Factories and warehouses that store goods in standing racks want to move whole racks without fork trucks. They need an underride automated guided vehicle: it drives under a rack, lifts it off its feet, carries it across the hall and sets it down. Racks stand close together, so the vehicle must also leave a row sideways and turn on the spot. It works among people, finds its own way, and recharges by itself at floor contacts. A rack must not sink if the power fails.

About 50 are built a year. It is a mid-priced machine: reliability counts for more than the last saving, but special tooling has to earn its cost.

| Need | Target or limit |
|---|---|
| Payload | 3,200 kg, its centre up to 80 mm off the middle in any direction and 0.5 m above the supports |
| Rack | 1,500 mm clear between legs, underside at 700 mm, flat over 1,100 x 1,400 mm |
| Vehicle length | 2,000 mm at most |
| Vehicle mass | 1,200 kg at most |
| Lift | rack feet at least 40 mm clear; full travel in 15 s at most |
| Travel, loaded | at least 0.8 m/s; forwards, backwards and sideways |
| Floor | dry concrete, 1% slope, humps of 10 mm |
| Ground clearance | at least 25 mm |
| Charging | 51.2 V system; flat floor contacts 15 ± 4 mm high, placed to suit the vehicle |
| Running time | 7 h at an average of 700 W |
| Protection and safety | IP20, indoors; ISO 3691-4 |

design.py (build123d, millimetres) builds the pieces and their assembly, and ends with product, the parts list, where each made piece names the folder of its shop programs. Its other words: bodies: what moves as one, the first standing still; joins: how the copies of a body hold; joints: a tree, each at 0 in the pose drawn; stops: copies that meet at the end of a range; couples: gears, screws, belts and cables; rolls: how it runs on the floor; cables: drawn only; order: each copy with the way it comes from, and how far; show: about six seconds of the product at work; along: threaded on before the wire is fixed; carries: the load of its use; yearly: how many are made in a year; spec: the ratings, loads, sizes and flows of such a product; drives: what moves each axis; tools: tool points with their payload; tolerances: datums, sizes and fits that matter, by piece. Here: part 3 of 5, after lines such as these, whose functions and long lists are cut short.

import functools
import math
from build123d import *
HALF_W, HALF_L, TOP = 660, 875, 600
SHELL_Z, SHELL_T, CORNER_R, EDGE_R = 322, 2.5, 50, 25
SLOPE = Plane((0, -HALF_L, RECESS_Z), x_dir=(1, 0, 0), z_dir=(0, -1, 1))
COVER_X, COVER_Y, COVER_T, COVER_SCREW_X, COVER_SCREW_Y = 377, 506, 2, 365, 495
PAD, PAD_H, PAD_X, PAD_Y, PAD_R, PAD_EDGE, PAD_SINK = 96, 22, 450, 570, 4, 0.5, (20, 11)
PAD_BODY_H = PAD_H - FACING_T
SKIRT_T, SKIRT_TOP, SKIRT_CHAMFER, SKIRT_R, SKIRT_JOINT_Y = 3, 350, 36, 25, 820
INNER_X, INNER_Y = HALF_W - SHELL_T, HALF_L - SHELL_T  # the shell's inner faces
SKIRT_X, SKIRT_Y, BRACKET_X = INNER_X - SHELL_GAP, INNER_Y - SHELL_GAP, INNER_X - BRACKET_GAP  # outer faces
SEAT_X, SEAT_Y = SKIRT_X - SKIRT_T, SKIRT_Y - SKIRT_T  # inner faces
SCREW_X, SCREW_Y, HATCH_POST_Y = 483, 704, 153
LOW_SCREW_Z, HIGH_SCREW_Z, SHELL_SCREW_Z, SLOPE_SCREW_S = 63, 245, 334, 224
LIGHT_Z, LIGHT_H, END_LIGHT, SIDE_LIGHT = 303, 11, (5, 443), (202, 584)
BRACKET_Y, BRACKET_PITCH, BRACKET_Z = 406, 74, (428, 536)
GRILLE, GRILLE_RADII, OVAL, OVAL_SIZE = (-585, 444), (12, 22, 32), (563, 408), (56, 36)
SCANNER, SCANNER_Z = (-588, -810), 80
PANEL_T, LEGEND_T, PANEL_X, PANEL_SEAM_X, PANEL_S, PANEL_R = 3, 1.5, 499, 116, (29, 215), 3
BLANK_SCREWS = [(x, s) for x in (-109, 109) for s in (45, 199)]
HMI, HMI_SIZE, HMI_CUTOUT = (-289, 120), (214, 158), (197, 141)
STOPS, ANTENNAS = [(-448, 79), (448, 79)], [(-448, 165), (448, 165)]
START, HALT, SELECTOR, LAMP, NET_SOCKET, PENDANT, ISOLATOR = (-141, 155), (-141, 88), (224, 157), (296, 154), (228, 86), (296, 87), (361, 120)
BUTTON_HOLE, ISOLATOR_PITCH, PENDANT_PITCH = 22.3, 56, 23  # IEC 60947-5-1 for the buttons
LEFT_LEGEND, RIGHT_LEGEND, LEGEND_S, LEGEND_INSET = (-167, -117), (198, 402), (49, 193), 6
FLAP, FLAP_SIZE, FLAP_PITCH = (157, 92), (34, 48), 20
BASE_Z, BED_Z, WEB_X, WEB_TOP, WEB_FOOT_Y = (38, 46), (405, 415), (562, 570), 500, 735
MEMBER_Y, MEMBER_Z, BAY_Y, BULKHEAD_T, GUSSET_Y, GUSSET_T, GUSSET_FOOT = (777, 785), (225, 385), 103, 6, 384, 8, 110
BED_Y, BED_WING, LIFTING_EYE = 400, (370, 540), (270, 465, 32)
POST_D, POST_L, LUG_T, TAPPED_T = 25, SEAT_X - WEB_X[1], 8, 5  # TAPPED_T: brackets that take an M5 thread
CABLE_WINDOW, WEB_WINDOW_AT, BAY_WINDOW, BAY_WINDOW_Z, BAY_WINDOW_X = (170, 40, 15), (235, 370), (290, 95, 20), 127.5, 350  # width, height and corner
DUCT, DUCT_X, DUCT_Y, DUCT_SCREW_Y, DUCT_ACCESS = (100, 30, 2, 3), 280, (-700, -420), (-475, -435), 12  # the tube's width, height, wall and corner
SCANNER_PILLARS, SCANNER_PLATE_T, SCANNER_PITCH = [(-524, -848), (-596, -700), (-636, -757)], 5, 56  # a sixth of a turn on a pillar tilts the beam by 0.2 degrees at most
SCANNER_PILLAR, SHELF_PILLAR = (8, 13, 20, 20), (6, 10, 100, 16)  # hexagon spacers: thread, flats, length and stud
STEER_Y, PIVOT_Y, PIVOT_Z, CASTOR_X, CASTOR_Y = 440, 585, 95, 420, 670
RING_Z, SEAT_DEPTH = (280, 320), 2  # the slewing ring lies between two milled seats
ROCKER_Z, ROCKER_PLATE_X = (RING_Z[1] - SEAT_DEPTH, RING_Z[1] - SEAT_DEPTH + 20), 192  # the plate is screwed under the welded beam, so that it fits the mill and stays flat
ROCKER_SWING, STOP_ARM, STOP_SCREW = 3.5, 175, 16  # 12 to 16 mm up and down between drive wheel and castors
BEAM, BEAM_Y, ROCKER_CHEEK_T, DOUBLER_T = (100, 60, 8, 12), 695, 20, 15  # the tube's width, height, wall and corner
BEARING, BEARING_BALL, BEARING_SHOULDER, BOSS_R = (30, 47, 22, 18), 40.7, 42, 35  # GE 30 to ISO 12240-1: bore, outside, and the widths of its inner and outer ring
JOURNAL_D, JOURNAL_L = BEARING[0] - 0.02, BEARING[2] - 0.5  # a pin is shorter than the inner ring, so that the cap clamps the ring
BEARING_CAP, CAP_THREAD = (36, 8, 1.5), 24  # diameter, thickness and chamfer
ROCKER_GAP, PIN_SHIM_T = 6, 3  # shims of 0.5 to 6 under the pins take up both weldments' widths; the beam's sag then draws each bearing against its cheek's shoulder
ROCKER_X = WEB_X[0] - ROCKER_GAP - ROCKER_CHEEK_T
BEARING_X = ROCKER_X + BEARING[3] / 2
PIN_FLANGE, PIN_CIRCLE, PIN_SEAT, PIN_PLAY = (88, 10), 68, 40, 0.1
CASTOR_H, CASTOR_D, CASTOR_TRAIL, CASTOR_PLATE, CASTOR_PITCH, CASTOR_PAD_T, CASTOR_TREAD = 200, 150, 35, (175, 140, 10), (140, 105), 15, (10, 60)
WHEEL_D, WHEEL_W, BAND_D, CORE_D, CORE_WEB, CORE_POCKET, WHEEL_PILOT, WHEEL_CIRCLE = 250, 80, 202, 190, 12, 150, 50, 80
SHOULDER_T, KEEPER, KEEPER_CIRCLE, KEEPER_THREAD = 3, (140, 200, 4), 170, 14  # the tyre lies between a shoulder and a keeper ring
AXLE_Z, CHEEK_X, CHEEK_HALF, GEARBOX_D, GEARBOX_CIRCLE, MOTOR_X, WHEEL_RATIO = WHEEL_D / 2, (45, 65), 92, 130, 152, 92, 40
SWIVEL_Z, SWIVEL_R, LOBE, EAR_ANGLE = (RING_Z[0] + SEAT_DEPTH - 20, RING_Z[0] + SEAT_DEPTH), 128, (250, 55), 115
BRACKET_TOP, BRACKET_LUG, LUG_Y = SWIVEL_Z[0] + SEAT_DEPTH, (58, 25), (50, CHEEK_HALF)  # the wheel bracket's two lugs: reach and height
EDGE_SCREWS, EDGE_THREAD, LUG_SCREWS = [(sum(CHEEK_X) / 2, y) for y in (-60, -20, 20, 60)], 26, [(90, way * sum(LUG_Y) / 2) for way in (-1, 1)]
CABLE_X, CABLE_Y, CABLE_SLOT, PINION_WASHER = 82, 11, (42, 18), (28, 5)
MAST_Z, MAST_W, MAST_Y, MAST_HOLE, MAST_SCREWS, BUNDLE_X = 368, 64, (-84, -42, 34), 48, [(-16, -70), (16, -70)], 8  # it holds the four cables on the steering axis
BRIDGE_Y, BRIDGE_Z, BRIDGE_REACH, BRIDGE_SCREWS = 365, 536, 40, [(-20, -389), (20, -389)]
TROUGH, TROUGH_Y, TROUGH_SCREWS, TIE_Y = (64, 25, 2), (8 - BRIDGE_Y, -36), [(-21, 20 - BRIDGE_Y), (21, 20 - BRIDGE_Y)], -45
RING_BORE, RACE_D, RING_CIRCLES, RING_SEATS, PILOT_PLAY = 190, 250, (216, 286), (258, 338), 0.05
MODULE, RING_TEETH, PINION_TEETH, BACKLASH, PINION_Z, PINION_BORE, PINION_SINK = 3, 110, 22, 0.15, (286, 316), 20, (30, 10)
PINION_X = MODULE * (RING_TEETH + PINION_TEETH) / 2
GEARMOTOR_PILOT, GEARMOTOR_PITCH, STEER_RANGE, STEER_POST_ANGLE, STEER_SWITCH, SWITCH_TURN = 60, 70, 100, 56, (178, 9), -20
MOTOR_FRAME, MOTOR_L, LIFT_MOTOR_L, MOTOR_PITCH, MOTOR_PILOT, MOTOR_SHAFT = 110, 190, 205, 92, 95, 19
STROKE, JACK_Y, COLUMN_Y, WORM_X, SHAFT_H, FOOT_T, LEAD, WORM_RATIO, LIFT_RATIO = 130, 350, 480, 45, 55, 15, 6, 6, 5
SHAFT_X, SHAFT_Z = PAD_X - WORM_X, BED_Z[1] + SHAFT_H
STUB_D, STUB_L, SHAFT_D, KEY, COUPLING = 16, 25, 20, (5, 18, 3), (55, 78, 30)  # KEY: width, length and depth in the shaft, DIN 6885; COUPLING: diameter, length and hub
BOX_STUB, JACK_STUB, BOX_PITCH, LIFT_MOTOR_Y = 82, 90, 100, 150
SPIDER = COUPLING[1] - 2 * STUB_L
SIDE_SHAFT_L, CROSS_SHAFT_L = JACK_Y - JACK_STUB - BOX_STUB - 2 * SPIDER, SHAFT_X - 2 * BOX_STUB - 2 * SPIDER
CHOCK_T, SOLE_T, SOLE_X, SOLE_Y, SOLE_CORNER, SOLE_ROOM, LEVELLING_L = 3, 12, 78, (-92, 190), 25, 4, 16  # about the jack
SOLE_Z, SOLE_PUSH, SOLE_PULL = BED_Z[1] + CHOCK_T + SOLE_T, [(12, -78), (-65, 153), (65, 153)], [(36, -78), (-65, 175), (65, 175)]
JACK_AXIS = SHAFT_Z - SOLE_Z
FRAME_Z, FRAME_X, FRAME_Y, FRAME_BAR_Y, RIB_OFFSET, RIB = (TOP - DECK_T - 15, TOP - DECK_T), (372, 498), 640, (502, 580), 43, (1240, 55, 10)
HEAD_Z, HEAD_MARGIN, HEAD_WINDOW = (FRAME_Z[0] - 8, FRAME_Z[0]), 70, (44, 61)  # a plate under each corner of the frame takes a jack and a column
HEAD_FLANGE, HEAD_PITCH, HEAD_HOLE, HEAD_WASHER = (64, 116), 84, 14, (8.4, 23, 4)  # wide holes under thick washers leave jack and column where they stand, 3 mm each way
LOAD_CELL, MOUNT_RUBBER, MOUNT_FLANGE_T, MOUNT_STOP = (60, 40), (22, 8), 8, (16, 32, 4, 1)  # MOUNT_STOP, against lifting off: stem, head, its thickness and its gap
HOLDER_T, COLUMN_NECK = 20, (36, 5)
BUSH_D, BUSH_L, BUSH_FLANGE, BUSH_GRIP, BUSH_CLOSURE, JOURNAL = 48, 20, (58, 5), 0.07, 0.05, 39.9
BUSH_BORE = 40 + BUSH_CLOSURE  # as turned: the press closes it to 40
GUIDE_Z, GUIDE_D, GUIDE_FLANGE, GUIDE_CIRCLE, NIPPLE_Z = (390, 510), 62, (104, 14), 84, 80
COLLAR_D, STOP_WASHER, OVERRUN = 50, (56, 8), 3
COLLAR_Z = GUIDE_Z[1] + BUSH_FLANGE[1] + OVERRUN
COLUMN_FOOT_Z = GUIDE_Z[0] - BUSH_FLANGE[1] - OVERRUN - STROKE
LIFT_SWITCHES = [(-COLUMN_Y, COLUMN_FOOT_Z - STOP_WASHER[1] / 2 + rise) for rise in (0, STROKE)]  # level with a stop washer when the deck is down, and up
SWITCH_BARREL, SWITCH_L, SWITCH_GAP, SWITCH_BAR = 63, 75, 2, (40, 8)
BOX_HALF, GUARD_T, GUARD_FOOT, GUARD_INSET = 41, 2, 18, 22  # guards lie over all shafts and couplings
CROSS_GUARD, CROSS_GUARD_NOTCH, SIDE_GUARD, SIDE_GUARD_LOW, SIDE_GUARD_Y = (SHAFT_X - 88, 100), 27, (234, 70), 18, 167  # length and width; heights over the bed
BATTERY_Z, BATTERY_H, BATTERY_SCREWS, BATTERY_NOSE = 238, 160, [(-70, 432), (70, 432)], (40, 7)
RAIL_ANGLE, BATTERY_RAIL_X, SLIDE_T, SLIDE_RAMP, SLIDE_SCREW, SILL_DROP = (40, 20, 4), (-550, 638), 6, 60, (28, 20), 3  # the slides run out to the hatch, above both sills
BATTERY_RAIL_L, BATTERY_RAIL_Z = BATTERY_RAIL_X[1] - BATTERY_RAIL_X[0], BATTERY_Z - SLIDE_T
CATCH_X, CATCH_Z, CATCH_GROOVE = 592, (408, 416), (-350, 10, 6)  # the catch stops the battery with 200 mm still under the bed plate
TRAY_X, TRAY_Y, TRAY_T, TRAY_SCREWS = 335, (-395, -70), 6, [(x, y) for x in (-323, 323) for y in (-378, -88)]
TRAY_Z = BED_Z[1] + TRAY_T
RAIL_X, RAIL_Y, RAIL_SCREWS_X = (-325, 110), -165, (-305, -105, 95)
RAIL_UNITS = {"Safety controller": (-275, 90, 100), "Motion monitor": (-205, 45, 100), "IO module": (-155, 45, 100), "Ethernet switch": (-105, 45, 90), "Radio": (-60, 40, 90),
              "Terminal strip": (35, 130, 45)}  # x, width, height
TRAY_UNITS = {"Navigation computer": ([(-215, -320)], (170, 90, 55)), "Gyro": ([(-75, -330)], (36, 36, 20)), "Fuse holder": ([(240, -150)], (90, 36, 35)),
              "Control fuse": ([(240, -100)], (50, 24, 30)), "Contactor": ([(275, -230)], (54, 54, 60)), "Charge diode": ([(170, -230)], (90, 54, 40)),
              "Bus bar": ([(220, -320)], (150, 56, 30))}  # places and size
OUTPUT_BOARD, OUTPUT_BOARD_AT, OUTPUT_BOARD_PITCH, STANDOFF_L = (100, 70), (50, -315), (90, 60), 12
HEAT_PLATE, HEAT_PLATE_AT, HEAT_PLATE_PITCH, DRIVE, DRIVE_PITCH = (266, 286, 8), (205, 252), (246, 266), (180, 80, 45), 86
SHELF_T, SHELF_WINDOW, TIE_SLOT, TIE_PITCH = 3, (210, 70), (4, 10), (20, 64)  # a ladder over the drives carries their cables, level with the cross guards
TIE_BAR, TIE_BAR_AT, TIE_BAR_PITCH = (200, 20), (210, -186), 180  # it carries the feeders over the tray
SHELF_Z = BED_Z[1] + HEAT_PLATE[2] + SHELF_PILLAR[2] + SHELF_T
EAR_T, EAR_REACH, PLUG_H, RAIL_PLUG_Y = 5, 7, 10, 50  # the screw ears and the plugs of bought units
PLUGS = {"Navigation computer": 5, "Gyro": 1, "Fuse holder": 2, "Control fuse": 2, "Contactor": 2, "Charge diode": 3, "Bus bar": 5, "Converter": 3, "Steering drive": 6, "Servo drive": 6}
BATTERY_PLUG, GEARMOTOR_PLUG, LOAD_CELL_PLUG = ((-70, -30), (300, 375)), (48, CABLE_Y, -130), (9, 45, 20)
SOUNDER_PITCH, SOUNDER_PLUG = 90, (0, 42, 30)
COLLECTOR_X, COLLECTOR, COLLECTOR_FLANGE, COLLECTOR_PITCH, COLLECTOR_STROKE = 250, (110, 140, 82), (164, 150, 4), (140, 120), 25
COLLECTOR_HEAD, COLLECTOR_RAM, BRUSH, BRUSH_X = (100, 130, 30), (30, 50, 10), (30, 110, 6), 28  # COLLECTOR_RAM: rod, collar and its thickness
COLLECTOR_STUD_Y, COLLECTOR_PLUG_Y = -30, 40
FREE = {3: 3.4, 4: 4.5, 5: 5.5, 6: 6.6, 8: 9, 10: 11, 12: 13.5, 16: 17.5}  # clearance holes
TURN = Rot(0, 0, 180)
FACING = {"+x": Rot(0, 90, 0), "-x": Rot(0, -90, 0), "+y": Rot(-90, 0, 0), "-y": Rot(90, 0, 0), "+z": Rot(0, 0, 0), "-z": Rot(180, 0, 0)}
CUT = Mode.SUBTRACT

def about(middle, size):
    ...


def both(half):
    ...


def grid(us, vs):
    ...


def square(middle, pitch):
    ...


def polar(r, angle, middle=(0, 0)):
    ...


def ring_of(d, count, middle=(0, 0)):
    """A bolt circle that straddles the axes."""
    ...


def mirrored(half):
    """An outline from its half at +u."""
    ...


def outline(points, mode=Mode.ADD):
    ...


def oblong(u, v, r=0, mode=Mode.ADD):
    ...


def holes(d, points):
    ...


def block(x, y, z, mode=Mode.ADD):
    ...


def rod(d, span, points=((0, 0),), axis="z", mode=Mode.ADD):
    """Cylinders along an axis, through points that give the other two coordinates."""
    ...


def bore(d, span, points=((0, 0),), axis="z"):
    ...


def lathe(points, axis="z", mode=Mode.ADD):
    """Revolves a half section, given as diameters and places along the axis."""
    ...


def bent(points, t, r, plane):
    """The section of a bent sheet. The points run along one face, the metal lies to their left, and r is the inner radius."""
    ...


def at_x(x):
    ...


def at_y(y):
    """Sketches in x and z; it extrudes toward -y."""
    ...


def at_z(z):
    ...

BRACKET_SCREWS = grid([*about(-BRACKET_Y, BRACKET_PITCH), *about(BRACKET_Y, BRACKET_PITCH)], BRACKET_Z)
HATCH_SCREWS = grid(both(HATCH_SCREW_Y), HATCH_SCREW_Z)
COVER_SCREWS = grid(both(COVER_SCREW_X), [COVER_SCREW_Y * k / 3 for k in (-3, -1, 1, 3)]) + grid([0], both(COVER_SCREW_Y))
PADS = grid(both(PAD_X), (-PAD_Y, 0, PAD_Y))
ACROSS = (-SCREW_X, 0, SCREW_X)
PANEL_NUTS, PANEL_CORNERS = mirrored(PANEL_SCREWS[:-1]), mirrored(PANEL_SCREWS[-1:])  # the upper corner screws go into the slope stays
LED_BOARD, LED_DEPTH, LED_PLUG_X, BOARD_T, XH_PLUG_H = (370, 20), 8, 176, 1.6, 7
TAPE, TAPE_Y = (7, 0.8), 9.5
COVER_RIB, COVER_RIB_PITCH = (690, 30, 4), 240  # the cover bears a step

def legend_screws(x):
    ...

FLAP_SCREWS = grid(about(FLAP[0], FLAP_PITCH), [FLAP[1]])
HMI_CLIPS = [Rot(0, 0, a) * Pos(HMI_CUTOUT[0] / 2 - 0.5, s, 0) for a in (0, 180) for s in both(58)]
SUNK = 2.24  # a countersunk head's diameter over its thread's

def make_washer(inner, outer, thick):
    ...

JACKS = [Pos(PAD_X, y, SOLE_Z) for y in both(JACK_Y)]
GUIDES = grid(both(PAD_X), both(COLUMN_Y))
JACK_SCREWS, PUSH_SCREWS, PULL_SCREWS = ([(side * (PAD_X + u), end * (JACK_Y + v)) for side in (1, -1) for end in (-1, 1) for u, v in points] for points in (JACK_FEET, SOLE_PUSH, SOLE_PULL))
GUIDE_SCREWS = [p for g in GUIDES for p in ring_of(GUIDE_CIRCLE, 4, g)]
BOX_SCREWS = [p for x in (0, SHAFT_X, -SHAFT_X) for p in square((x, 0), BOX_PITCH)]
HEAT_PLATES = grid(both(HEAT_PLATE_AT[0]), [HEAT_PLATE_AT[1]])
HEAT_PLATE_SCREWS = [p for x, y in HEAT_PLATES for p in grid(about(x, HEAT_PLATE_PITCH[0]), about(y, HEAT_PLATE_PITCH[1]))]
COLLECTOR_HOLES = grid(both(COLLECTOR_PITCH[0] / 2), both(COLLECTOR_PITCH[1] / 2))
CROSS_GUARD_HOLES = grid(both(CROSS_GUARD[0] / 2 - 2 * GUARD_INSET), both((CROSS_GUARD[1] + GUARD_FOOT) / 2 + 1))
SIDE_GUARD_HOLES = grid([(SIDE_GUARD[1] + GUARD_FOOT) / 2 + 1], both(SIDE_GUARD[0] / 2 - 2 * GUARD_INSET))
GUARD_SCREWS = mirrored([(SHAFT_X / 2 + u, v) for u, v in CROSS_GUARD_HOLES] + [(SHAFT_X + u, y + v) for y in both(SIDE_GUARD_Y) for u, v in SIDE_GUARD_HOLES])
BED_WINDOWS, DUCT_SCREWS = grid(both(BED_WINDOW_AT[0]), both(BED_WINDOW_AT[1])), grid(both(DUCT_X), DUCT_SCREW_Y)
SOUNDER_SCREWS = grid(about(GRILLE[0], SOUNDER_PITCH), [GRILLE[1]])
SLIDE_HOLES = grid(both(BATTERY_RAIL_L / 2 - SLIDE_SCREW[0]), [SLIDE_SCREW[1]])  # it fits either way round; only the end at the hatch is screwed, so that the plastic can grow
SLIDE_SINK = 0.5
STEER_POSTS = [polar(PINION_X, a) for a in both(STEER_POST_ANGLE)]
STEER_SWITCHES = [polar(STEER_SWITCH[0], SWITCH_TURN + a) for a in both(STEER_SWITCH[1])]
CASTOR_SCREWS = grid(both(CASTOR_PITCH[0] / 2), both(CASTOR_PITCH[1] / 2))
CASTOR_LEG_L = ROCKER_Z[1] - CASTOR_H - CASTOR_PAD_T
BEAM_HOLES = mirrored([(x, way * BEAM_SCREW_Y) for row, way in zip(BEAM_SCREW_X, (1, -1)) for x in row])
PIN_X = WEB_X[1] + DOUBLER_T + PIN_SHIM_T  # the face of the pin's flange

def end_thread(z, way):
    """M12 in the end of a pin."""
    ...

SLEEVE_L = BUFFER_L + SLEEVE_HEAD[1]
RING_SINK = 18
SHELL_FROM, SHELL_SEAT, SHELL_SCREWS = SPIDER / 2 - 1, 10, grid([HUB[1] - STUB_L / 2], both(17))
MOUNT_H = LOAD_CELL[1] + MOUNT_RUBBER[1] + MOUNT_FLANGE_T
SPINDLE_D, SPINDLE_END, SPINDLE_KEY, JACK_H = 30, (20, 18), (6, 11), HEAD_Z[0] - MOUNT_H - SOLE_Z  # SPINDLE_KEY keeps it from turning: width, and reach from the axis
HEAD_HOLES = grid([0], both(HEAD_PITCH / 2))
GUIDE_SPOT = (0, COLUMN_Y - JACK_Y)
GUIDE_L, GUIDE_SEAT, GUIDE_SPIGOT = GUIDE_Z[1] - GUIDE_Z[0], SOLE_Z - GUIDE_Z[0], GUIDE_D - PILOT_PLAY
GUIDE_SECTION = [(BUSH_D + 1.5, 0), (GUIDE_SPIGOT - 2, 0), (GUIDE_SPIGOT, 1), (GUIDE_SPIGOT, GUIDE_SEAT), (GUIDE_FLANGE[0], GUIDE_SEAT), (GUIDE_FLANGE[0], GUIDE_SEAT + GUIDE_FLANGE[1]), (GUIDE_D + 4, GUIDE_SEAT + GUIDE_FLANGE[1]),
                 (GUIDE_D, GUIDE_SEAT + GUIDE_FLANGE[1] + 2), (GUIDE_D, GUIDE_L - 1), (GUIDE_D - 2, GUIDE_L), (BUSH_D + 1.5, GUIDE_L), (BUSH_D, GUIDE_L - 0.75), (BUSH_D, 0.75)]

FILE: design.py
COLUMN_BEARING_Z = HEAD_Z[0] - BEARING[3] / 2
COLUMN_SHOULDER, SLIDE_L = COLUMN_BEARING_Z - BEARING[2] / 2 - COLUMN_FOOT_Z, COLLAR_Z - COLUMN_FOOT_Z
COLUMN_L, COLLAR_TOP = COLUMN_SHOULDER + JOURNAL_L, COLUMN_SHOULDER - COLUMN_NECK[1]
COLUMN_SECTION = [(0, 0), (JOURNAL - 3, 0), (JOURNAL, 1.5), (JOURNAL, SLIDE_L), (COLLAR_D, SLIDE_L), (COLLAR_D, COLLAR_TOP - 1), (COLLAR_D - 2, COLLAR_TOP), (COLUMN_NECK[0], COLLAR_TOP),
                  (COLUMN_NECK[0], COLUMN_SHOULDER), (JOURNAL_D, COLUMN_SHOULDER), (JOURNAL_D, COLUMN_L - 1), (JOURNAL_D - 2, COLUMN_L), (0, COLUMN_L)]
BUSH_SECTION = [(BUSH_BORE + 2, BUSH_FLANGE[1]), (BUSH_BORE, BUSH_FLANGE[1] - 1), (BUSH_BORE, -BUSH_L), (BUSH_D - 1, -BUSH_L), (BUSH_D + BUSH_GRIP, 1.5 - BUSH_L), (BUSH_D + BUSH_GRIP, 0), (BUSH_FLANGE[0], 0), (BUSH_FLANGE[0], BUSH_FLANGE[1])]


def make_bush():
    with BuildPart() as p:
        lathe(BUSH_SECTION)
    return p.part


def make_guide_housing():
    with BuildPart() as p:
        lathe(GUIDE_SECTION)
        bore(FREE[8], (GUIDE_SEAT, GUIDE_SEAT + GUIDE_FLANGE[1]), ring_of(GUIDE_CIRCLE, 4))
        bore(6, (0, GUIDE_D), [(0, NIPPLE_Z)], "x")  # for the grease nipple
    return p.part


def make_guide_column():
    with BuildPart() as p:
        lathe(COLUMN_SECTION)
        end_thread(0, 1)
        end_thread(COLUMN_L, -1)
    return p.part


def make_stop_washer():
    return make_washer(FREE[12], *STOP_WASHER)


HEAD_SCREWS = [(x + u, y + v) for x, y in grid(both(PAD_X), both(JACK_Y)) + GUIDES for u, v in HEAD_HOLES]


def make_lift_frame():
    with BuildPart() as p:
        with BuildSketch(at_z(FRAME_Z[0])):
            oblong(both(FRAME_X[1]), both(FRAME_Y), 10)
            oblong(both(FRAME_X[0]), both(FRAME_BAR_Y[0]), 10, CUT)
            for way in (1, -1):
                oblong(both(FRAME_X[0]), (way * FRAME_BAR_Y[1], way * HALF_L), 25, CUT)
            holes(12, PADS)
            for x, way in grid(both(PAD_X), (1, -1)):
                oblong(about(x, HEAD_WINDOW[0]), (way * (JACK_Y - HEAD_WINDOW[1]), way * (COLUMN_Y + HEAD_WINDOW[1])), 15, CUT)
        extrude(amount=FRAME_Z[1] - FRAME_Z[0])
    return p.part


def make_head_plate():
    """About the jack; it fills the width between the ribs."""
    spots = [(0, 0), GUIDE_SPOT]
    with BuildPart() as p:
        with BuildSketch(at_z(HEAD_Z[0])):
            oblong(both(RIB_OFFSET - RIB[2] / 2), (-HEAD_MARGIN, GUIDE_SPOT[1] + HEAD_MARGIN), 5)
            holes(BEARING_SHOULDER, spots)
            holes(HEAD_HOLE, [(x + u, y + v) for x, y in spots for u, v in HEAD_HOLES])
        extrude(amount=HEAD_Z[1] - HEAD_Z[0])
    return p.part


def make_lift_rib():
    length, high, t = RIB
    with BuildPart() as p:
        with BuildSketch(at_x(-t / 2)):
            outline(mirrored([(length / 2, 0), (length / 2, -25), (length / 2 - 110, -high)]))
        extrude(amount=t)
    return p.part


def make_cross_guard():
    """A tunnel from gearbox to gearbox. The harness crosses on its back, and is tied through its slots."""
    (length, wide), high = CROSS_GUARD, SHELF_Z - BED_Z[1] - GUARD_T
    with BuildPart() as p:
        half = [(wide / 2 + GUARD_FOOT, 0), (wide / 2 - GUARD_T, 0), (wide / 2 - GUARD_T, high)]
        extrude(bent(mirrored(half)[::-1], GUARD_T, GUARD_T, at_x(-length / 2)), length, dir=(1, 0, 0))
        for way in (1, -1):  # over the gearboxes' feet
            block((way * (length / 2 - GUARD_INSET), way * length), both(wide), (0, CROSS_GUARD_NOTCH), CUT)
        bore(FREE[5], (0, GUARD_T), CROSS_GUARD_HOLES)
        with BuildSketch(at_z(high)):
            with GridLocations(*TIE_PITCH, int(length / TIE_PITCH[0]), 2):
                Rectangle(*TIE_SLOT)
        extrude(amount=GUARD_T, mode=CUT)
    return p.part


def make_side_guard():
    """A hood over a side shaft; its inner wall parts the couplings from the cables that come up through the bed."""
    (length, wide), high = SIDE_GUARD, SHAFT_H + BOX_HALF - GUARD_T
    with BuildPart() as p:
        x = wide / 2 - GUARD_T
        extrude(bent([(-x, SIDE_GUARD_LOW), (-x, high), (x, high), (x, 0), (wide / 2 + GUARD_FOOT, 0)], GUARD_T, GUARD_T, at_y(-length / 2)), length, dir=(0, 1, 0))
        for way in (1, -1):  # over the gearbox's foot and the sole plate
            block((0, wide), (way * (length / 2 - 1.5 * GUARD_INSET), way * length), (0, SIDE_GUARD_LOW), CUT)
        bore(FREE[5], (0, GUARD_T), SIDE_GUARD_HOLES)
    return p.part


# ---------------------------------------------------------------- The electrics
def make_battery():
    """Its case has a tapered nose, two grips in each side, and a groove for the catch."""
    half, top, face, (nose, taper) = BAY_Y - 3, BATTERY_Z + BATTERY_H, WEB_X[1] + 4, BATTERY_NOSE
    with BuildPart() as p:
        with BuildSketch(at_x(-WEB_X[1])):
            oblong(both(half - taper), (BATTERY_Z + taper, top - taper))
        with BuildSketch(at_x(nose - WEB_X[1])):
            oblong(both(half), (BATTERY_Z, top))
        loft()
        block((nose - WEB_X[1], face), both(half), (BATTERY_Z, top))
        for way in (1, -1):
            block((WEB_X[1], face), (way * 40, way * half), (top, top + 47))
            for x in (-190, 330):
                block(about(x, 120), (way * (half - 22), way * half), (top - 60, top - 25), CUT)
        block((CATCH_GROOVE[0], face), both(CATCH_GROOVE[1] / 2), (top - CATCH_GROOVE[2], top), CUT)
        bore(FREE[8], (WEB_X[1], face), BATTERY_SCREWS, "x")
        block((face, face + 45), *BATTERY_PLUG)  # keyed power and data plug
        block((face, face + 40), (30, 45), (270, 380))  # handle
        block((face, face + 28), (30, 45), (282, 368), CUT)
    return p.part


def unit_size(name):
    return TRAY_UNITS[name][1] if name in TRAY_UNITS else DRIVE


def ears(size):
    return grid(both(size[0] / 2 + EAR_REACH), [0])


def make_eared_unit(name):
    """A housing with two screw ears, and a row of keyed plugs on top."""
    size, plugs = unit_size(name), PLUGS[name]
    w, d, h = size
    with BuildPart() as p:
        with BuildSketch():
            RectangleRounded(w, d, 4)
        extrude(amount=h)
        block(both(w / 2 + 2 * EAR_REACH), both(min(d / 2, 20)), (0, EAR_T))
        bore(FREE[4], (0, EAR_T), ears(size))
        for k in range(plugs):
            block(about((k - (plugs - 1) / 2) * w / plugs, 0.7 * w / plugs), both(8), (h, h + PLUG_H))
    return p.part


def make_din_rail():
    """EN 60715, 35 x 7.5."""
    with BuildPart() as p:
        with BuildSketch(at_x(RAIL_X[0])):
            outline(mirrored([(13.5, 0), (13.5, 6.5), (17.5, 6.5), (17.5, 7.5), (12.5, 7.5), (12.5, 1)]))
        extrude(amount=RAIL_X[1] - RAIL_X[0])
        bore(FREE[4], (0, 1), grid(RAIL_SCREWS_X, [0]))
    return p.part


def make_rail_unit(name):
    """A module that clips on the rail, with keyed plugs along both sides."""
    _, w, h = RAIL_UNITS[name]
    with BuildPart() as p:
        block(both(w / 2), both(42), (4, h))
        chamfer(p.edges().filter_by(Axis.X).group_by(Axis.Z)[-1], 8)
        block(both(w / 2), both(17.5), (6.5, 7.5), CUT)
        block(both(w / 2), both(17), (4, 6.5), CUT)
        for way in (1, -1):  # the slits that free its two catches
            block(both(w / 2), (way * 19, way * 21), (4, 30), CUT)
            block(both(w / 2), (way * 16, way * 17.5), (7.5, 30), CUT)
        for way in (1, -1):
            block(both(w / 2 - 2), (way * 41, way * RAIL_PLUG_Y), (12, h - 10))
    return p.part


OUTPUT_BOARD_HOLES = grid(both(OUTPUT_BOARD_PITCH[0] / 2), both(OUTPUT_BOARD_PITCH[1] / 2))
OUTPUT_SUPPLY, OUTPUT_INPUTS, OUTPUT_SOCKETS = (-33, -26), (0, -26), grid((-33.5, -21.5, -9.5, 9.5, 21.5, 33.5), [27])
STANDOFFS = [(OUTPUT_BOARD_AT[0] + u, OUTPUT_BOARD_AT[1] + v) for u, v in OUTPUT_BOARD_HOLES]
UNIT_SCREWS = [(x + u, y + v) for spots, size in TRAY_UNITS.values() for x, y in spots for u, v in ears(size)]
DRIVE_SLOTS = (-DRIVE_PITCH, 0, DRIVE_PITCH)
STANDOFF_D = 4.2
TIE_BAR_PILLARS = grid(about(TIE_BAR_AT[0], TIE_BAR_PITCH), [TIE_BAR_AT[1]])


def make_control_tray():
    with BuildPart() as p:
        with BuildSketch():
            oblong(both(TRAY_X), TRAY_Y, 6)
            oblong(both(TROUGH[0] / 2 + 6), (-BED_Y - 10, 6 - BRIDGE_Y), 6, CUT)  # round the cable bridge's foot
            holes(FREE[6], TRAY_SCREWS)
            holes(4, UNIT_SCREWS + grid(RAIL_SCREWS_X, [RAIL_Y]))
            holes(STANDOFF_D, STANDOFFS)
            holes(SHELF_PILLAR[0], TIE_BAR_PILLARS)
        extrude(amount=TRAY_T)
    return p.part


def make_tie_bar():
    with BuildPart() as p:
        with BuildSketch():
            RectangleRounded(*TIE_BAR, 6)
            holes(FREE[6], grid(both(TIE_BAR_PITCH / 2), [0]))
        extrude(amount=-SHELF_T)
    return p.part


def make_output_board():
    with BuildPart() as p:
        with BuildSketch():
            Rectangle(*OUTPUT_BOARD)
            holes(3.2, OUTPUT_BOARD_HOLES)
        extrude(amount=BOARD_T)
    return p.part


HEAT_PLATE_HOLES = grid(both(HEAT_PLATE_PITCH[0] / 2), both(HEAT_PLATE_PITCH[1] / 2))


def make_cable_shelf():
    """The drives' cables are tied to its rails and rungs, and drop through its windows to the plugs."""
    with BuildPart() as p:
        with BuildSketch():
            RectangleRounded(*HEAT_PLATE[:2], 8)
            with Locations(*grid([0], DRIVE_SLOTS)):
                RectangleRounded(*SHELF_WINDOW, 10, mode=CUT)
            holes(FREE[6], HEAT_PLATE_HOLES)
        extrude(amount=-SHELF_T)
    return p.part


def make_heat_plate():
    with BuildPart() as p:
        with BuildSketch():
            RectangleRounded(*HEAT_PLATE[:2], 4)
            holes(FREE[6], HEAT_PLATE_HOLES)
            holes(4, [(u, y) for y in DRIVE_SLOTS for u, _ in ears(DRIVE)])
        extrude(amount=HEAT_PLATE[2])
    return p.part


SCANNER_PLUGS, SCANNER_PLUG_Z, SCANNER_TURN = [(37, 47), (24, 48)], 82, -45  # supply with safety outputs, and Ethernet


def make_scanner():
    """It looks toward -y, through 275 degrees, 95 mm above its foot."""
    with BuildPart() as p:
        lathe([(0, 0), (112, 0), (112, 66), (106, 71), (72, 71), (72, 76), (94, 108), (98, 122), (92, 135), (0, 135)])
        block(both(46), (0, 55), (0, 68))
        block(both(9), (44, 55), (68, 120))
        rod(12, (68, SCANNER_PLUG_Z), SCANNER_PLUGS)
        bore(5, (0, 10), square((0, 0), SCANNER_PITCH))
    return p.part


SCANNER_SCREWS = [polar(SCANNER_PITCH / math.sqrt(2), a) for a in range(0, 360, 90)]


def make_scanner_plate():
    with BuildPart() as p:
        with BuildSketch() as s:
            outline([(-52, -22), (-20, -52), (77, -52), (77, -18), (30, 62), (6, 66), (6, 124), (-22, 124), (-61, 63), (-61, 20)])
            fillet(s.vertices(), 8)
            holes(FREE[5], SCANNER_SCREWS)
            holes(FREE[8], [(x - SCANNER[0], y - SCANNER[1]) for x, y in SCANNER_PILLARS])
        extrude(amount=-SCANNER_PLATE_T)
    return p.part


def make_sounder():
    with BuildPart() as p:
        with BuildSketch():
            SlotOverall(SOUNDER_PITCH + 16, 24)
            holes(FREE[5], grid(both(SOUNDER_PITCH / 2), [0]))
        extrude(amount=EAR_T)
        rod(66, (0, POST_L))
        lathe([(0, POST_L - 20), (20, POST_L - 20), (62, POST_L), (0, POST_L)], mode=CUT)
        rod(10, (30, SOUNDER_PLUG[1]), [SOUNDER_PLUG[::2]], "y")
    return p.part


COLLECTOR_STUDS, COLLECTOR_PLUGS = grid(both(BRUSH_X), [COLLECTOR_STUD_Y]), grid(both(BRUSH_X), [COLLECTOR_PLUG_Y])  # minus and plus; supply and signals
RAM_Z = (COLLECTOR_HEAD[2] + 10, COLLECTOR_HEAD[2] + 10 + COLLECTOR_STROKE + COLLECTOR_RAM[2])  # the room of the ram's collar


def make_collector_housing():
    """It goes up through the base plate; z = 0 is the face of its flange."""
    (w, d, h), flange = COLLECTOR, COLLECTOR_FLANGE[2]
    with BuildPart() as p:
        with BuildSketch():
            RectangleRounded(w, d, 6)
        extrude(amount=h)
        with BuildSketch():
            RectangleRounded(*COLLECTOR_FLANGE[:2], 8)
        extrude(amount=-flange)
        rod(14, (h, h + PLUG_H), COLLECTOR_STUDS + COLLECTOR_PLUGS)
        block(both(COLLECTOR_HEAD[0] / 2 + 0.1), both(COLLECTOR_HEAD[1] / 2 + 0.1), (-flange, COLLECTOR_HEAD[2] + 1), CUT)
        bore(COLLECTOR_RAM[0] + 0.1, (0, RAM_Z[0]))
        bore(COLLECTOR_RAM[1] + 0.2, RAM_Z)
        with Locations(*[Pos(*q, -flange) * FACING["-z"] for q in COLLECTOR_HOLES]):
            CounterSinkHole(FREE[6] / 2, SUNK * 6 / 2, counter_sink_angle=90)
    return p.part


def make_collector_head():
    (w, d, h), (ram, collar, thick) = COLLECTOR_HEAD, COLLECTOR_RAM
    with BuildPart() as p:
        block(both(w / 2), both(d / 2), (0, h))
        rod(ram, (h, RAM_Z[1]))
        rod(collar, (RAM_Z[1] - thick, RAM_Z[1]))
    return p.part


def make_collector_brush():
    with BuildPart() as p:
        block(both(BRUSH[0] / 2), both(BRUSH[1] / 2), (-BRUSH[2], 0))
        chamfer(p.edges().group_by(Axis.Z)[0], 2)
    return p.part


# ---------------------------------------------------------------- Where each copy stands
HERE = Location()
UNIT = Pos(0, -STEER_Y, 0)  # the front drive unit
AXLE = UNIT * Pos(0, 0, AXLE_Z) * Location(Plane.YZ)
PINION_AXIS = UNIT * Pos(-PINION_X, 0, 0) * Rot(0, 0, 180 / PINION_TEETH)
LIFT_AXIS = Location(Plane((0, 0, SHAFT_Z), x_dir=(0, 0, 1), z_dir=(0, 1, 0)))

PANEL, SIDE = Location(SLOPE), Location(Plane.YZ)
SCANNER_FOOT = Pos(*SCANNER, SCANNER_Z)
CHARGER = Pos(COLLECTOR_X, 0, BASE_Z[0])
CASTORS = [(x, -CASTOR_Y) for x in both(CASTOR_X)] + [(-x, CASTOR_Y) for x in both(CASTOR_X)]
LEGEND_Z = PANEL_T + LEGEND_T
CROSS_AT, SIDE_AT = SHAFT_X / 2, (BOX_STUB + JACK_Y - JACK_STUB) / 2  # the middles of the shafts
DRIVE_SPOTS = [(x, y + v) for x, y in HEAT_PLATES for v in DRIVE_SLOTS]  # left and then right, each from front to rear
DRIVE_Z, TIE_BAR_Z = BED_Z[1] + HEAT_PLATE[2], TRAY_Z + SHELF_PILLAR[2] + SHELF_T


def twice(*places):
    """These places, and the same after half a turn of the vehicle."""
    return [*places, *(TURN * at for at in places)]


def on(frame, points, z, facing="+z"):
    return [frame * Pos(*q, z) * FACING[facing] for q in points]


def on_front(points, y):
    return [Pos(x, -y, z) * FACING["-y"] for x, z in points]


def skirt_fixings(rise):
    return twice(*on_front(grid(both(SCREW_X), [LOW_SCREW_Z]) + grid(both(SCREW_X), [HIGH_SCREW_Z]), SKIRT_Y + rise),
                 *on(SIDE, grid(both(SCREW_Y), [LOW_SCREW_Z]) + grid((-SCREW_Y, -HATCH_POST_Y, HATCH_POST_Y, SCREW_Y), [HIGH_SCREW_Z]), SKIRT_X + rise))


def shell_fixings(end, side, bracket):
    """On these faces: across an end, at a side's skirts, and at its brackets."""
    return twice(*on_front(grid(ACROSS, [SHELL_SCREW_Z]), end), *on(SIDE, grid(both(SCREW_Y), [SHELL_SCREW_Z]), side), *on(SIDE, BRACKET_SCREWS, bracket))


def soles(z):
    """In the order of the jacks; the front right and the rear left one lie upside down."""
    return twice(Pos(PAD_X, -JACK_Y, z) * FACING["-z"], Pos(PAD_X, JACK_Y, z))


def end_lights(z):
    return twice(*on_front(grid(both(sum(END_LIGHT) / 2), [LIGHT_Z]), SEAT_Y + z))


def side_lights(z):
    return twice(*on(SIDE, grid(both(sum(SIDE_LIGHT) / 2), [LIGHT_Z]), SEAT_X + z))


CROSS_SHAFTS = twice(Pos(CROSS_AT, 0, SHAFT_Z))
SIDE_SHAFTS = twice(*[Pos(SHAFT_X, 0, SHAFT_Z) * Rot(0, 0, a) * Pos(SIDE_AT, 0, 0) for a in (-90, 90)])
SHAFTS = [(at, CROSS_SHAFT_L) for at in CROSS_SHAFTS] + [(at, SIDE_SHAFT_L) for at in SIDE_SHAFTS]
WHEEL_MOTORS, LIFT_MOTOR = twice(AXLE * Pos(0, 0, MOTOR_X)), LIFT_AXIS * Pos(0, 0, LIFT_MOTOR_Y)
COUPLINGS = [at * Rot(0, 0, a) * Pos((length + SPIDER) / 2, 0, 0) for at, length in SHAFTS for a in (180, 0)]  # their split hubs look away from the shaft
PIVOTS = twice(*[Pos(0, y, PIVOT_Z) * SIDE for y in both(PIVOT_Y)])  # right front, right rear, left rear, left front
PIVOT_BEARINGS = twice(*[Pos(way * BEARING_X, -PIVOT_Y, PIVOT_Z) * FACING[side] for way, side in ((1, "+x"), (-1, "-x"))])
ROCKER_STOPS = [at * Pos(0, STOP_ARM, WEB_X[0]) * FACING["-z"] for at in PIVOTS]
RAIL_TOPS = [Pos(sum(BATTERY_RAIL_X) / 2, way * BAY_Y, BATTERY_RAIL_Z) * Rot(0, 0, a) for way, a in ((1, 180), (-1, 0))]
GUIDE_FEET = [Pos(x, y, GUIDE_Z[0]) * Rot(0, 0, 180 * (x > 0)) for x, y in GUIDES]  # their grease nipples look inward
PIVOT_CAPS = [at * Pos(0, 0, BEARING_X - BEARING[2] / 2) * FACING["-z"] for at in PIVOTS]
BEARING_CAPS = PIVOT_CAPS + on(HERE, GUIDES, COLUMN_BEARING_Z + BEARING[2] / 2)
JACK_HEADS = twice(*[at * Pos(0, 0, JACK_H) * Rot(0, 0, a) for at, a in zip(JACKS, (0, 180))])
WASHER_T = 2

PLACES = {
    # chassis
    "Base plate": [HERE], "Side web": twice(HERE), "Bulkhead": twice(HERE), "Bed plate": [HERE], "End member": twice(HERE), "Bumper bar": twice(HERE),
    "Battery rail": [at * Rot(0, 180, 0) for at in RAIL_TOPS], "Catch lug": [HERE],
    "Gusset": twice(*on(HERE, grid([0], both(GUSSET_Y)), 0)),
    "Skirt lug": twice(*on(HERE, grid([0], both(SCREW_Y)), 0)),
    "Skirt post": twice(*on_front(grid(both(SCREW_X), [HIGH_SCREW_Z]), MEMBER_Y[1]), *on(SIDE, grid((-SCREW_Y, -HATCH_POST_Y, HATCH_POST_Y, SCREW_Y), [HIGH_SCREW_Z]), WEB_X[1])),
    "Pivot doubler": [at * Pos(0, 0, WEB_X[1]) for at in PIVOTS],
    "Shell bracket": twice(*on(HERE, grid([0], both(BRACKET_Y)), 0)),
    "Cable bridge": twice(HERE), "Bridge screw": twice(*on(HERE, BRIDGE_SCREWS, BED_Z[1] + TAPPED_T)),
    "Slope stay": twice(*on(HERE, grid(ACROSS, [0]), 0)),
    "Switch bar": [HERE],
    "Web grommet": twice(*on(SIDE, mirrored([WEB_WINDOW_AT]), WEB_X[1])), "Bay grommet": on_front([(BAY_WINDOW_X, BAY_WINDOW_Z)], BAY_Y + BULKHEAD_T),
    "Bed grommet": on(HERE, BED_WINDOWS, BED_Z[1]),
    "Cable duct": [Pos(x, sum(DUCT_Y) / 2, BED_Z[1] + DUCT[1] / 2) * Rot(0, 0, 90) for x in both(DUCT_X)], "Duct screw": on(HERE, DUCT_SCREWS, BED_Z[1] + DUCT[2]),
    "Cable trough": twice(Pos(0, 0, BRIDGE_Z)), "Trough screw": twice(*on(HERE, TROUGH_SCREWS, BRIDGE_Z + TROUGH[2])),
    # rockers and castors
    "Rocker plate": twice(UNIT), "Beam screw": twice(*on(Pos(0, -BEAM_Y, 0), BEAM_HOLES, ROCKER_Z[1] + BEAM[2])),
    "Rocker beam": twice(Pos(0, -BEAM_Y, ROCKER_Z[1] + BEAM[1] / 2)),
    **{name: twice(Pos(way * (ROCKER_X + ROCKER_CHEEK_T / 2), -PIVOT_Y, PIVOT_Z)) for name, way in (("Rocker cheek", 1), ("Left rocker cheek", -1))},
    "Castor leg": twice(*[Pos(x, -BEAM_Y, ROCKER_Z[1] - CASTOR_LEG_L / 2) * Rot(0, 0, 90) * FACING["+x"] for x in both(CASTOR_X)]),
    "Castor pad": on(HERE, CASTORS, CASTOR_H),
    "Steering stop": twice(*on(UNIT, STEER_POSTS, ROCKER_Z[0], "-z")),
    **{name: PIVOT_BEARINGS + on(HERE, GUIDES, COLUMN_BEARING_Z) for name in ("Bearing outer ring", "Bearing inner ring")},
    "Bearing cap": BEARING_CAPS, "Cap screw": [at * Pos(0, 0, BEARING_CAP[1]) for at in BEARING_CAPS],
    "Pivot shim": [at * Pos(0, 0, PIN_X - PIN_SHIM_T) for at in PIVOTS], "Pivot pin": [at * Pos(0, 0, PIN_X) for at in PIVOTS],
    "Pin screw": [s for at in PIVOTS for s in on(at, ring_of(PIN_CIRCLE, 6), PIN_X + PIN_FLANGE[1])],
    "Stop sleeve": ROCKER_STOPS, "Stop buffer": ROCKER_STOPS, "Rocker stop screw": [at * Pos(0, 0, SLEEVE_L) for at in ROCKER_STOPS],
    "Castor plate": on(HERE, CASTORS, 0), "Castor fork": on(HERE, CASTORS, 0),
    "Castor wheels": on(Pos(0, CASTOR_TRAIL, 0), CASTORS, CASTOR_D / 2),
    "Castor screw": [s for c in CASTORS for s in on(Pos(c), CASTOR_SCREWS, CASTOR_H - CASTOR_PLATE[2], "-z")],
    # drive units
    "Swivel plate": twice(UNIT), "Inner ring": twice(UNIT), "Toothed ring": twice(UNIT),
    "Wheel bracket": twice(AXLE * Pos(0, 0, CHEEK_X[0])),
    "Bracket screw": twice(*on(UNIT, EDGE_SCREWS, SWIVEL_Z[1])), "Lug screw": twice(*on(UNIT, LUG_SCREWS, BRACKET_TOP - BRACKET_LUG[1], "-z")),
    "Inner ring screw": twice(*on(UNIT, ring_of(RING_CIRCLES[0], 8), RING_Z[0] + 35 - RING_SINK)),
    "Outer ring screw": twice(*on(UNIT, ring_of(RING_CIRCLES[1], 8), ROCKER_Z[1])),
    "Wheel gearbox": twice(AXLE), "Wheel gearbox output": twice(AXLE), "Wheel gearbox input": twice(AXLE),
    "Gearbox screw": twice(*on(AXLE, ring_of(GEARBOX_CIRCLE, 8), MOTOR_X - 15)),
    **{name: twice(AXLE * Pos(0, 0, -WHEEL_W / 2)) for name in ("Wheel core", "Tyre band", "Tyre", "Tyre keeper")},
    "Keeper screw": twice(*on(AXLE, ring_of(KEEPER_CIRCLE, 6), -WHEEL_W / 2 - KEEPER[2], "-z")),
    "Wheel screw": twice(*on(AXLE, ring_of(WHEEL_CIRCLE, 8), -WHEEL_W / 2, "-z")),
    "Servo motor": WHEEL_MOTORS, "Servo rotor": WHEEL_MOTORS,
    "Motor screw": [s for at in (*WHEEL_MOTORS, LIFT_MOTOR) for s in on(at, square((0, 0), MOTOR_PITCH), 10)],
    "Steering gearmotor": twice(UNIT * Pos(-PINION_X, 0, SWIVEL_Z[0])),
    "Steering shaft": twice(PINION_AXIS * Pos(0, 0, SWIVEL_Z[0])),
    "Gearmotor screw": twice(*on(UNIT, square((-PINION_X, 0), GEARMOTOR_PITCH), SWIVEL_Z[0] - 10, "-z")),
    "Pinion": twice(PINION_AXIS * Pos(0, 0, PINION_Z[0])),
    "Pinion washer": twice(PINION_AXIS * Pos(0, 0, PINION_Z[1] - PINION_SINK[1])),
    "Pinion screw": twice(PINION_AXIS * Pos(0, 0, PINION_Z[1] - PINION_SINK[1] + PINION_WASHER[1])),
    "Wheel cable grommet": twice(UNIT * Pos(CABLE_X, 0, 0)), "Steering cable grommet": twice(UNIT * Pos(-CABLE_X, 0, 0)),
    "Cable mast": twice(UNIT), "Mast grommet": twice(UNIT), "Mast screw": twice(*on(UNIT, MAST_SCREWS, SWIVEL_Z[1] + TAPPED_T)),
    "Limit switch": twice(*on(UNIT, STEER_SWITCHES, SWIVEL_Z[1] + SWITCH_GAP)) + on(SIDE, LIFT_SWITCHES, PAD_X - STOP_WASHER[0] / 2 - SWITCH_GAP, "-z"),
    "Switch nut": twice(*on(UNIT, STEER_SWITCHES, ROCKER_Z[1])) + on(SIDE, LIFT_SWITCHES, BED_WING[0] - SWITCH_BAR[1], "-z"),
    # lift
    "Lift gearbox": [Pos(0, 0, SHAFT_Z) * Rot(0, 0, -90)], "Lift gearbox output": [Pos(0, 0, SHAFT_Z) * Rot(0, 0, -90)], "Lift gearbox input": [LIFT_AXIS],
    "Lift motor": [LIFT_MOTOR], "Lift rotor": [LIFT_MOTOR],
    **{name: [Pos(SHAFT_X, 0, SHAFT_Z)] for name in ("Bevel box", "Bevel input", "Bevel output")},
    **{name: [TURN * Pos(SHAFT_X, 0, SHAFT_Z)] for name in ("Left bevel box", "Left bevel input", "Left bevel output")},  # of the other hand, so that all jacks rise together
    "Bevel box screw": on(HERE, BOX_SCREWS, BED_Z[1] + FOOT_T),
    "Cross shaft": CROSS_SHAFTS, "Side shaft": SIDE_SHAFTS,
    "Key": [at * Pos(x, 0, STUB_D / 2 - KEY[2]) for at, length in SHAFTS for x in both((length - STUB_L) / 2)],
    "Coupling": COUPLINGS, "Coupling shell": COUPLINGS, "Coupling screw": [s for at in COUPLINGS for s in on(at, SHELL_SCREWS, SHELL_SEAT)],
    "Jack housing": twice(*JACKS), "Jack wheel": twice(*JACKS), "Jack spindle": twice(*JACKS),
    "Jack worm": twice(*[at * Pos(-WORM_X, 0, JACK_AXIS) for at in JACKS]),
    "Jack foot screw": on(HERE, JACK_SCREWS, SOLE_Z + FOOT_T),
    "Sole plate": soles(SOLE_Z - SOLE_T / 2), "Chock": soles(BED_Z[1] + CHOCK_T / 2),
    "Levelling screw": on(HERE, PUSH_SCREWS, BED_Z[1] + LEVELLING_L), "Sole screw": on(HERE, PULL_SCREWS, SOLE_Z),
    "Cross guard": twice(Pos(CROSS_AT, 0, BED_Z[1])), "Side guard": twice(*on(HERE, grid([SHAFT_X], both(SIDE_GUARD_Y)), BED_Z[1])), "Guard screw": on(HERE, GUARD_SCREWS, BED_Z[1] + GUARD_T),
    "Guide housing": GUIDE_FEET, "Bush": on(HERE, GUIDES, GUIDE_Z[1]) + on(HERE, GUIDES, GUIDE_Z[0], "-z"),
    "Grease nipple": [at * Pos(GUIDE_D / 2, 0, NIPPLE_Z) * FACING["+x"] for at in GUIDE_FEET],
    "Guide screw": on(HERE, GUIDE_SCREWS, SOLE_Z + GUIDE_FLANGE[1]),
    "Guide column": on(HERE, GUIDES, COLUMN_FOOT_Z),
    "Stop washer": on(HERE, GUIDES, COLUMN_FOOT_Z, "-z"),
    "Stop washer screw": on(HERE, GUIDES, COLUMN_FOOT_Z - STOP_WASHER[1], "-z"),
    "Lift frame": [HERE], "Head plate": [Pos(x, y, 0) * Rot(0, 0, 180 * (y < 0)) for x, y in grid(both(PAD_X), both(JACK_Y))],
    "Lift rib": twice(*on(HERE, grid(about(PAD_X, 2 * RIB_OFFSET), [0]), FRAME_Z[0])),
    "Load sensor": JACK_HEADS, "Mount rubber": [at * Pos(0, 0, LOAD_CELL[1]) for at in JACK_HEADS], "Mount flange": [at * Pos(0, 0, MOUNT_H) for at in JACK_HEADS],
    "Head washer": on(HERE, HEAD_SCREWS, HEAD_Z[1]), "Head screw": on(HERE, HEAD_SCREWS, HEAD_Z[1] + HEAD_WASHER[2]),
    "Column holder": on(HERE, GUIDES, HEAD_Z[0]),
    "Deck": [HERE], "Apron": twice(HERE), "Service cover": [Pos(0, 0, TOP)],
    "Cover rib": on(HERE, grid([0], (-COVER_RIB_PITCH, 0, COVER_RIB_PITCH)), TOP),
    "Cover screw": on(HERE, COVER_SCREWS, TOP + COVER_T),
    "Pad": on(HERE, PADS, TOP), "Pad facing": on(HERE, PADS, TOP + PAD_BODY_H), "Pad screw": on(HERE, PADS, TOP + PAD_BODY_H - PAD_SINK[1]),
    # electrics
    "Battery": [HERE], "Battery screw": on(SIDE, BATTERY_SCREWS, WEB_X[1] + 4), "Battery catch": [Pos(CATCH_X, 0, CATCH_Z[1])],
    "Battery slide": RAIL_TOPS, "Slide screw": [at * Pos(*q, SLIDE_T - SLIDE_SINK) for at, q in zip(RAIL_TOPS, SLIDE_HOLES)],
    "Collector housing": [CHARGER], "Collector head": [CHARGER], "Collector brush": on(CHARGER, grid(both(BRUSH_X), [0]), 0),
    "Collector screw": on(CHARGER, COLLECTOR_HOLES, -COLLECTOR_FLANGE[2], "-z"),
    "Control tray": [Pos(0, 0, BED_Z[1])], "Tray screw": on(HERE, TRAY_SCREWS, TRAY_Z),
    "DIN rail": [Pos(0, RAIL_Y, TRAY_Z)], "Rail screw": on(HERE, grid(RAIL_SCREWS_X, [RAIL_Y]), TRAY_Z + 1),
    **{name: [Pos(x, RAIL_Y, TRAY_Z)] for name, (x, _, _) in RAIL_UNITS.items()},
    **{name: on(HERE, spots, TRAY_Z) for name, (spots, _) in TRAY_UNITS.items()},
    "Unit screw": on(HERE, UNIT_SCREWS, TRAY_Z + EAR_T),
    "Standoff": on(HERE, STANDOFFS, BED_Z[1]),
    "Output board": [Pos(*OUTPUT_BOARD_AT, BED_Z[1] + STANDOFF_L)],
    "Board screw": on(HERE, STANDOFFS, BED_Z[1] + STANDOFF_L + BOARD_T),
    "Heat plate": on(HERE, HEAT_PLATES, BED_Z[1]), "Shelf pillar": on(HERE, HEAT_PLATE_SCREWS, DRIVE_Z) + on(HERE, TIE_BAR_PILLARS, TRAY_Z),
    "Cable shelf": on(HERE, HEAT_PLATES, SHELF_Z), "Tie bar": on(HERE, [TIE_BAR_AT], TIE_BAR_Z), "Shelf screw": on(HERE, HEAT_PLATE_SCREWS, SHELF_Z) + on(HERE, TIE_BAR_PILLARS, TIE_BAR_Z),
    **{name: on(HERE, [DRIVE_SPOTS[k] for k in slots], DRIVE_Z) for name, slots in (("Converter", [2]), ("Steering drive", [1, 5]), ("Servo drive", [3, 0, 4]))},
    "Drive screw": [s for spot in DRIVE_SPOTS for s in on(Pos(spot), ears(DRIVE), DRIVE_Z + EAR_T)],
    "Safety scanner": twice(SCANNER_FOOT * Rot(0, 0, SCANNER_TURN)), "Scanner plate": twice(SCANNER_FOOT),
    "Scanner screw": twice(*on(SCANNER_FOOT, SCANNER_SCREWS, -SCANNER_PLATE_T, "-z")),
    "Scanner pillar": twice(*on(HERE, SCANNER_PILLARS, SCANNER_Z - SCANNER_PLATE_T - SCANNER_PILLAR[2])), "Pillar nut": twice(*on(HERE, SCANNER_PILLARS, BASE_Z[1])),
    "Scanner plate screw": twice(*on(HERE, SCANNER_PILLARS, SCANNER_Z)),
    "Sounder": twice(*on(SIDE, [GRILLE], WEB_X[1])), "Sounder screw": twice(*on(SIDE, SOUNDER_SCREWS, WEB_X[1] + EAR_T)),
    # skirts and lights
    **{name: twice(HERE) for name in ("Lower end skirt", "End slot floor", "End slot wall", "Lower side skirt", "Side slot floor", "Side slot wall", "Upper end skirt")},
    "Upper side skirt": twice(Pos(SEAT_X + SKIRT_T / 2, 0, 0) * TURN), "Notched side skirt": twice(Pos(SEAT_X + SKIRT_T / 2, 0, 0)),
    "Skirt washer": skirt_fixings(0), "Skirt screw": skirt_fixings(WASHER_T),
    "End diffuser": end_lights(0), "Side diffuser": side_lights(0),
    "End tape": [at * Pos(0, y, 0) for at in end_lights(0) for y in both(TAPE_Y)], "Side tape": [at * Pos(0, y, 0) for at in side_lights(0) for y in both(TAPE_Y)],
    "LED board": end_lights(-LED_DEPTH - BOARD_T) + side_lights(-LED_DEPTH - BOARD_T),
    # shell
    **{name: twice(HERE) for name in ("Shell side", "Shell end", "Right cheek", "Left cheek", "Hatch frame", "Hatch")},
    "Shell corner": twice(*[Pos(HALF_W - CORNER_R, way * (HALF_L - CORNER_R), TOP) * Rot(0, 0, a) for way, a in ((-1, -90), (1, 0))]),
    "Shell screw": shell_fixings(HALF_L, HALF_W, HALF_W), "Slope screw": twice(*on(PANEL, grid(ACROSS, [SLOPE_SCREW_S]), 0)),
    "Spacer nut": [at * FACING["-z"] for at in shell_fixings(SEAT_Y, SEAT_X, BRACKET_X - TAPPED_T)],
    "Spacer sleeve": [at * FACING["-z"] for at in shell_fixings(INNER_Y, INNER_X, INNER_X)],
    "Panel nut": twice(*on(PANEL, PANEL_NUTS, -SHELL_T, "-z")), "Blank nut": on(PANEL, BLANK_SCREWS, -SHELL_T, "-z"),
    "Hatch screw": twice(*on(SIDE, HATCH_SCREWS, HALF_W)),
    "Oval plug": twice(*on(SIDE, [OVAL], HALF_W)),
    # control panels
    "Left panel": [PANEL], "Right panel": [PANEL], "Blank panel": [PANEL], "Rear panel": [TURN * PANEL],
    "Panel screw": twice(*on(PANEL, PANEL_NUTS, PANEL_T)), "Panel corner screw": twice(*on(PANEL, PANEL_CORNERS, PANEL_T)), "Blank screw": on(PANEL, BLANK_SCREWS, PANEL_T),
    "Left legend plate": [PANEL * Pos(0, 0, PANEL_T)], "Right legend plate": [PANEL * Pos(0, 0, PANEL_T)], "Port cover": on(PANEL, [FLAP], PANEL_T),
    "Legend screw": on(PANEL, legend_screws(LEFT_LEGEND) + legend_screws(RIGHT_LEGEND) + FLAP_SCREWS, LEGEND_Z),
    "Touch panel": on(PANEL, [HMI], PANEL_T), "Touch screen": on(PANEL, [HMI], PANEL_T),
    "Panel clip": [PANEL * Pos(*HMI, PANEL_T) * at for at in HMI_CLIPS],
    "Emergency stop body": twice(*on(PANEL, STOPS, PANEL_T)), "Emergency stop button": twice(*on(PANEL, STOPS, PANEL_T)),
    "Start bezel": on(PANEL, [START], LEGEND_Z), "Start button": on(PANEL, [START], LEGEND_Z),
    "Halt bezel": on(PANEL, [HALT], LEGEND_Z), "Halt button": on(PANEL, [HALT], LEGEND_Z),
    "Selector bezel": on(PANEL, [SELECTOR], LEGEND_Z), "Selector knob": [PANEL * Pos(*SELECTOR, LEGEND_Z) * Rot(0, 0, 45)],
    "Button nut": twice(*on(PANEL, STOPS, 0, "-z")) + on(PANEL, [START, HALT, SELECTOR, NET_SOCKET], 0, "-z"),
    "Network socket": on(PANEL, [NET_SOCKET], LEGEND_Z),
    "Pilot lamp": on(PANEL, [LAMP], LEGEND_Z), "Lamp nut": on(PANEL, [LAMP], 0, "-z"),
    "Pendant socket": on(PANEL, [PENDANT], LEGEND_Z), "Pendant screw": on(PANEL, square(PENDANT, PENDANT_PITCH), LEGEND_Z + 2),
    "Isolator": on(PANEL, [ISOLATOR], 0), "Isolator knob": on(PANEL, [ISOLATOR], LEGEND_Z + 2),
    "Isolator screw": on(PANEL, square(ISOLATOR, ISOLATOR_PITCH), LEGEND_Z),
    "Antenna": on(PANEL, ANTENNAS, PANEL_T), "Antenna nut": on(PANEL, ANTENNAS, 0, "-z"),
}
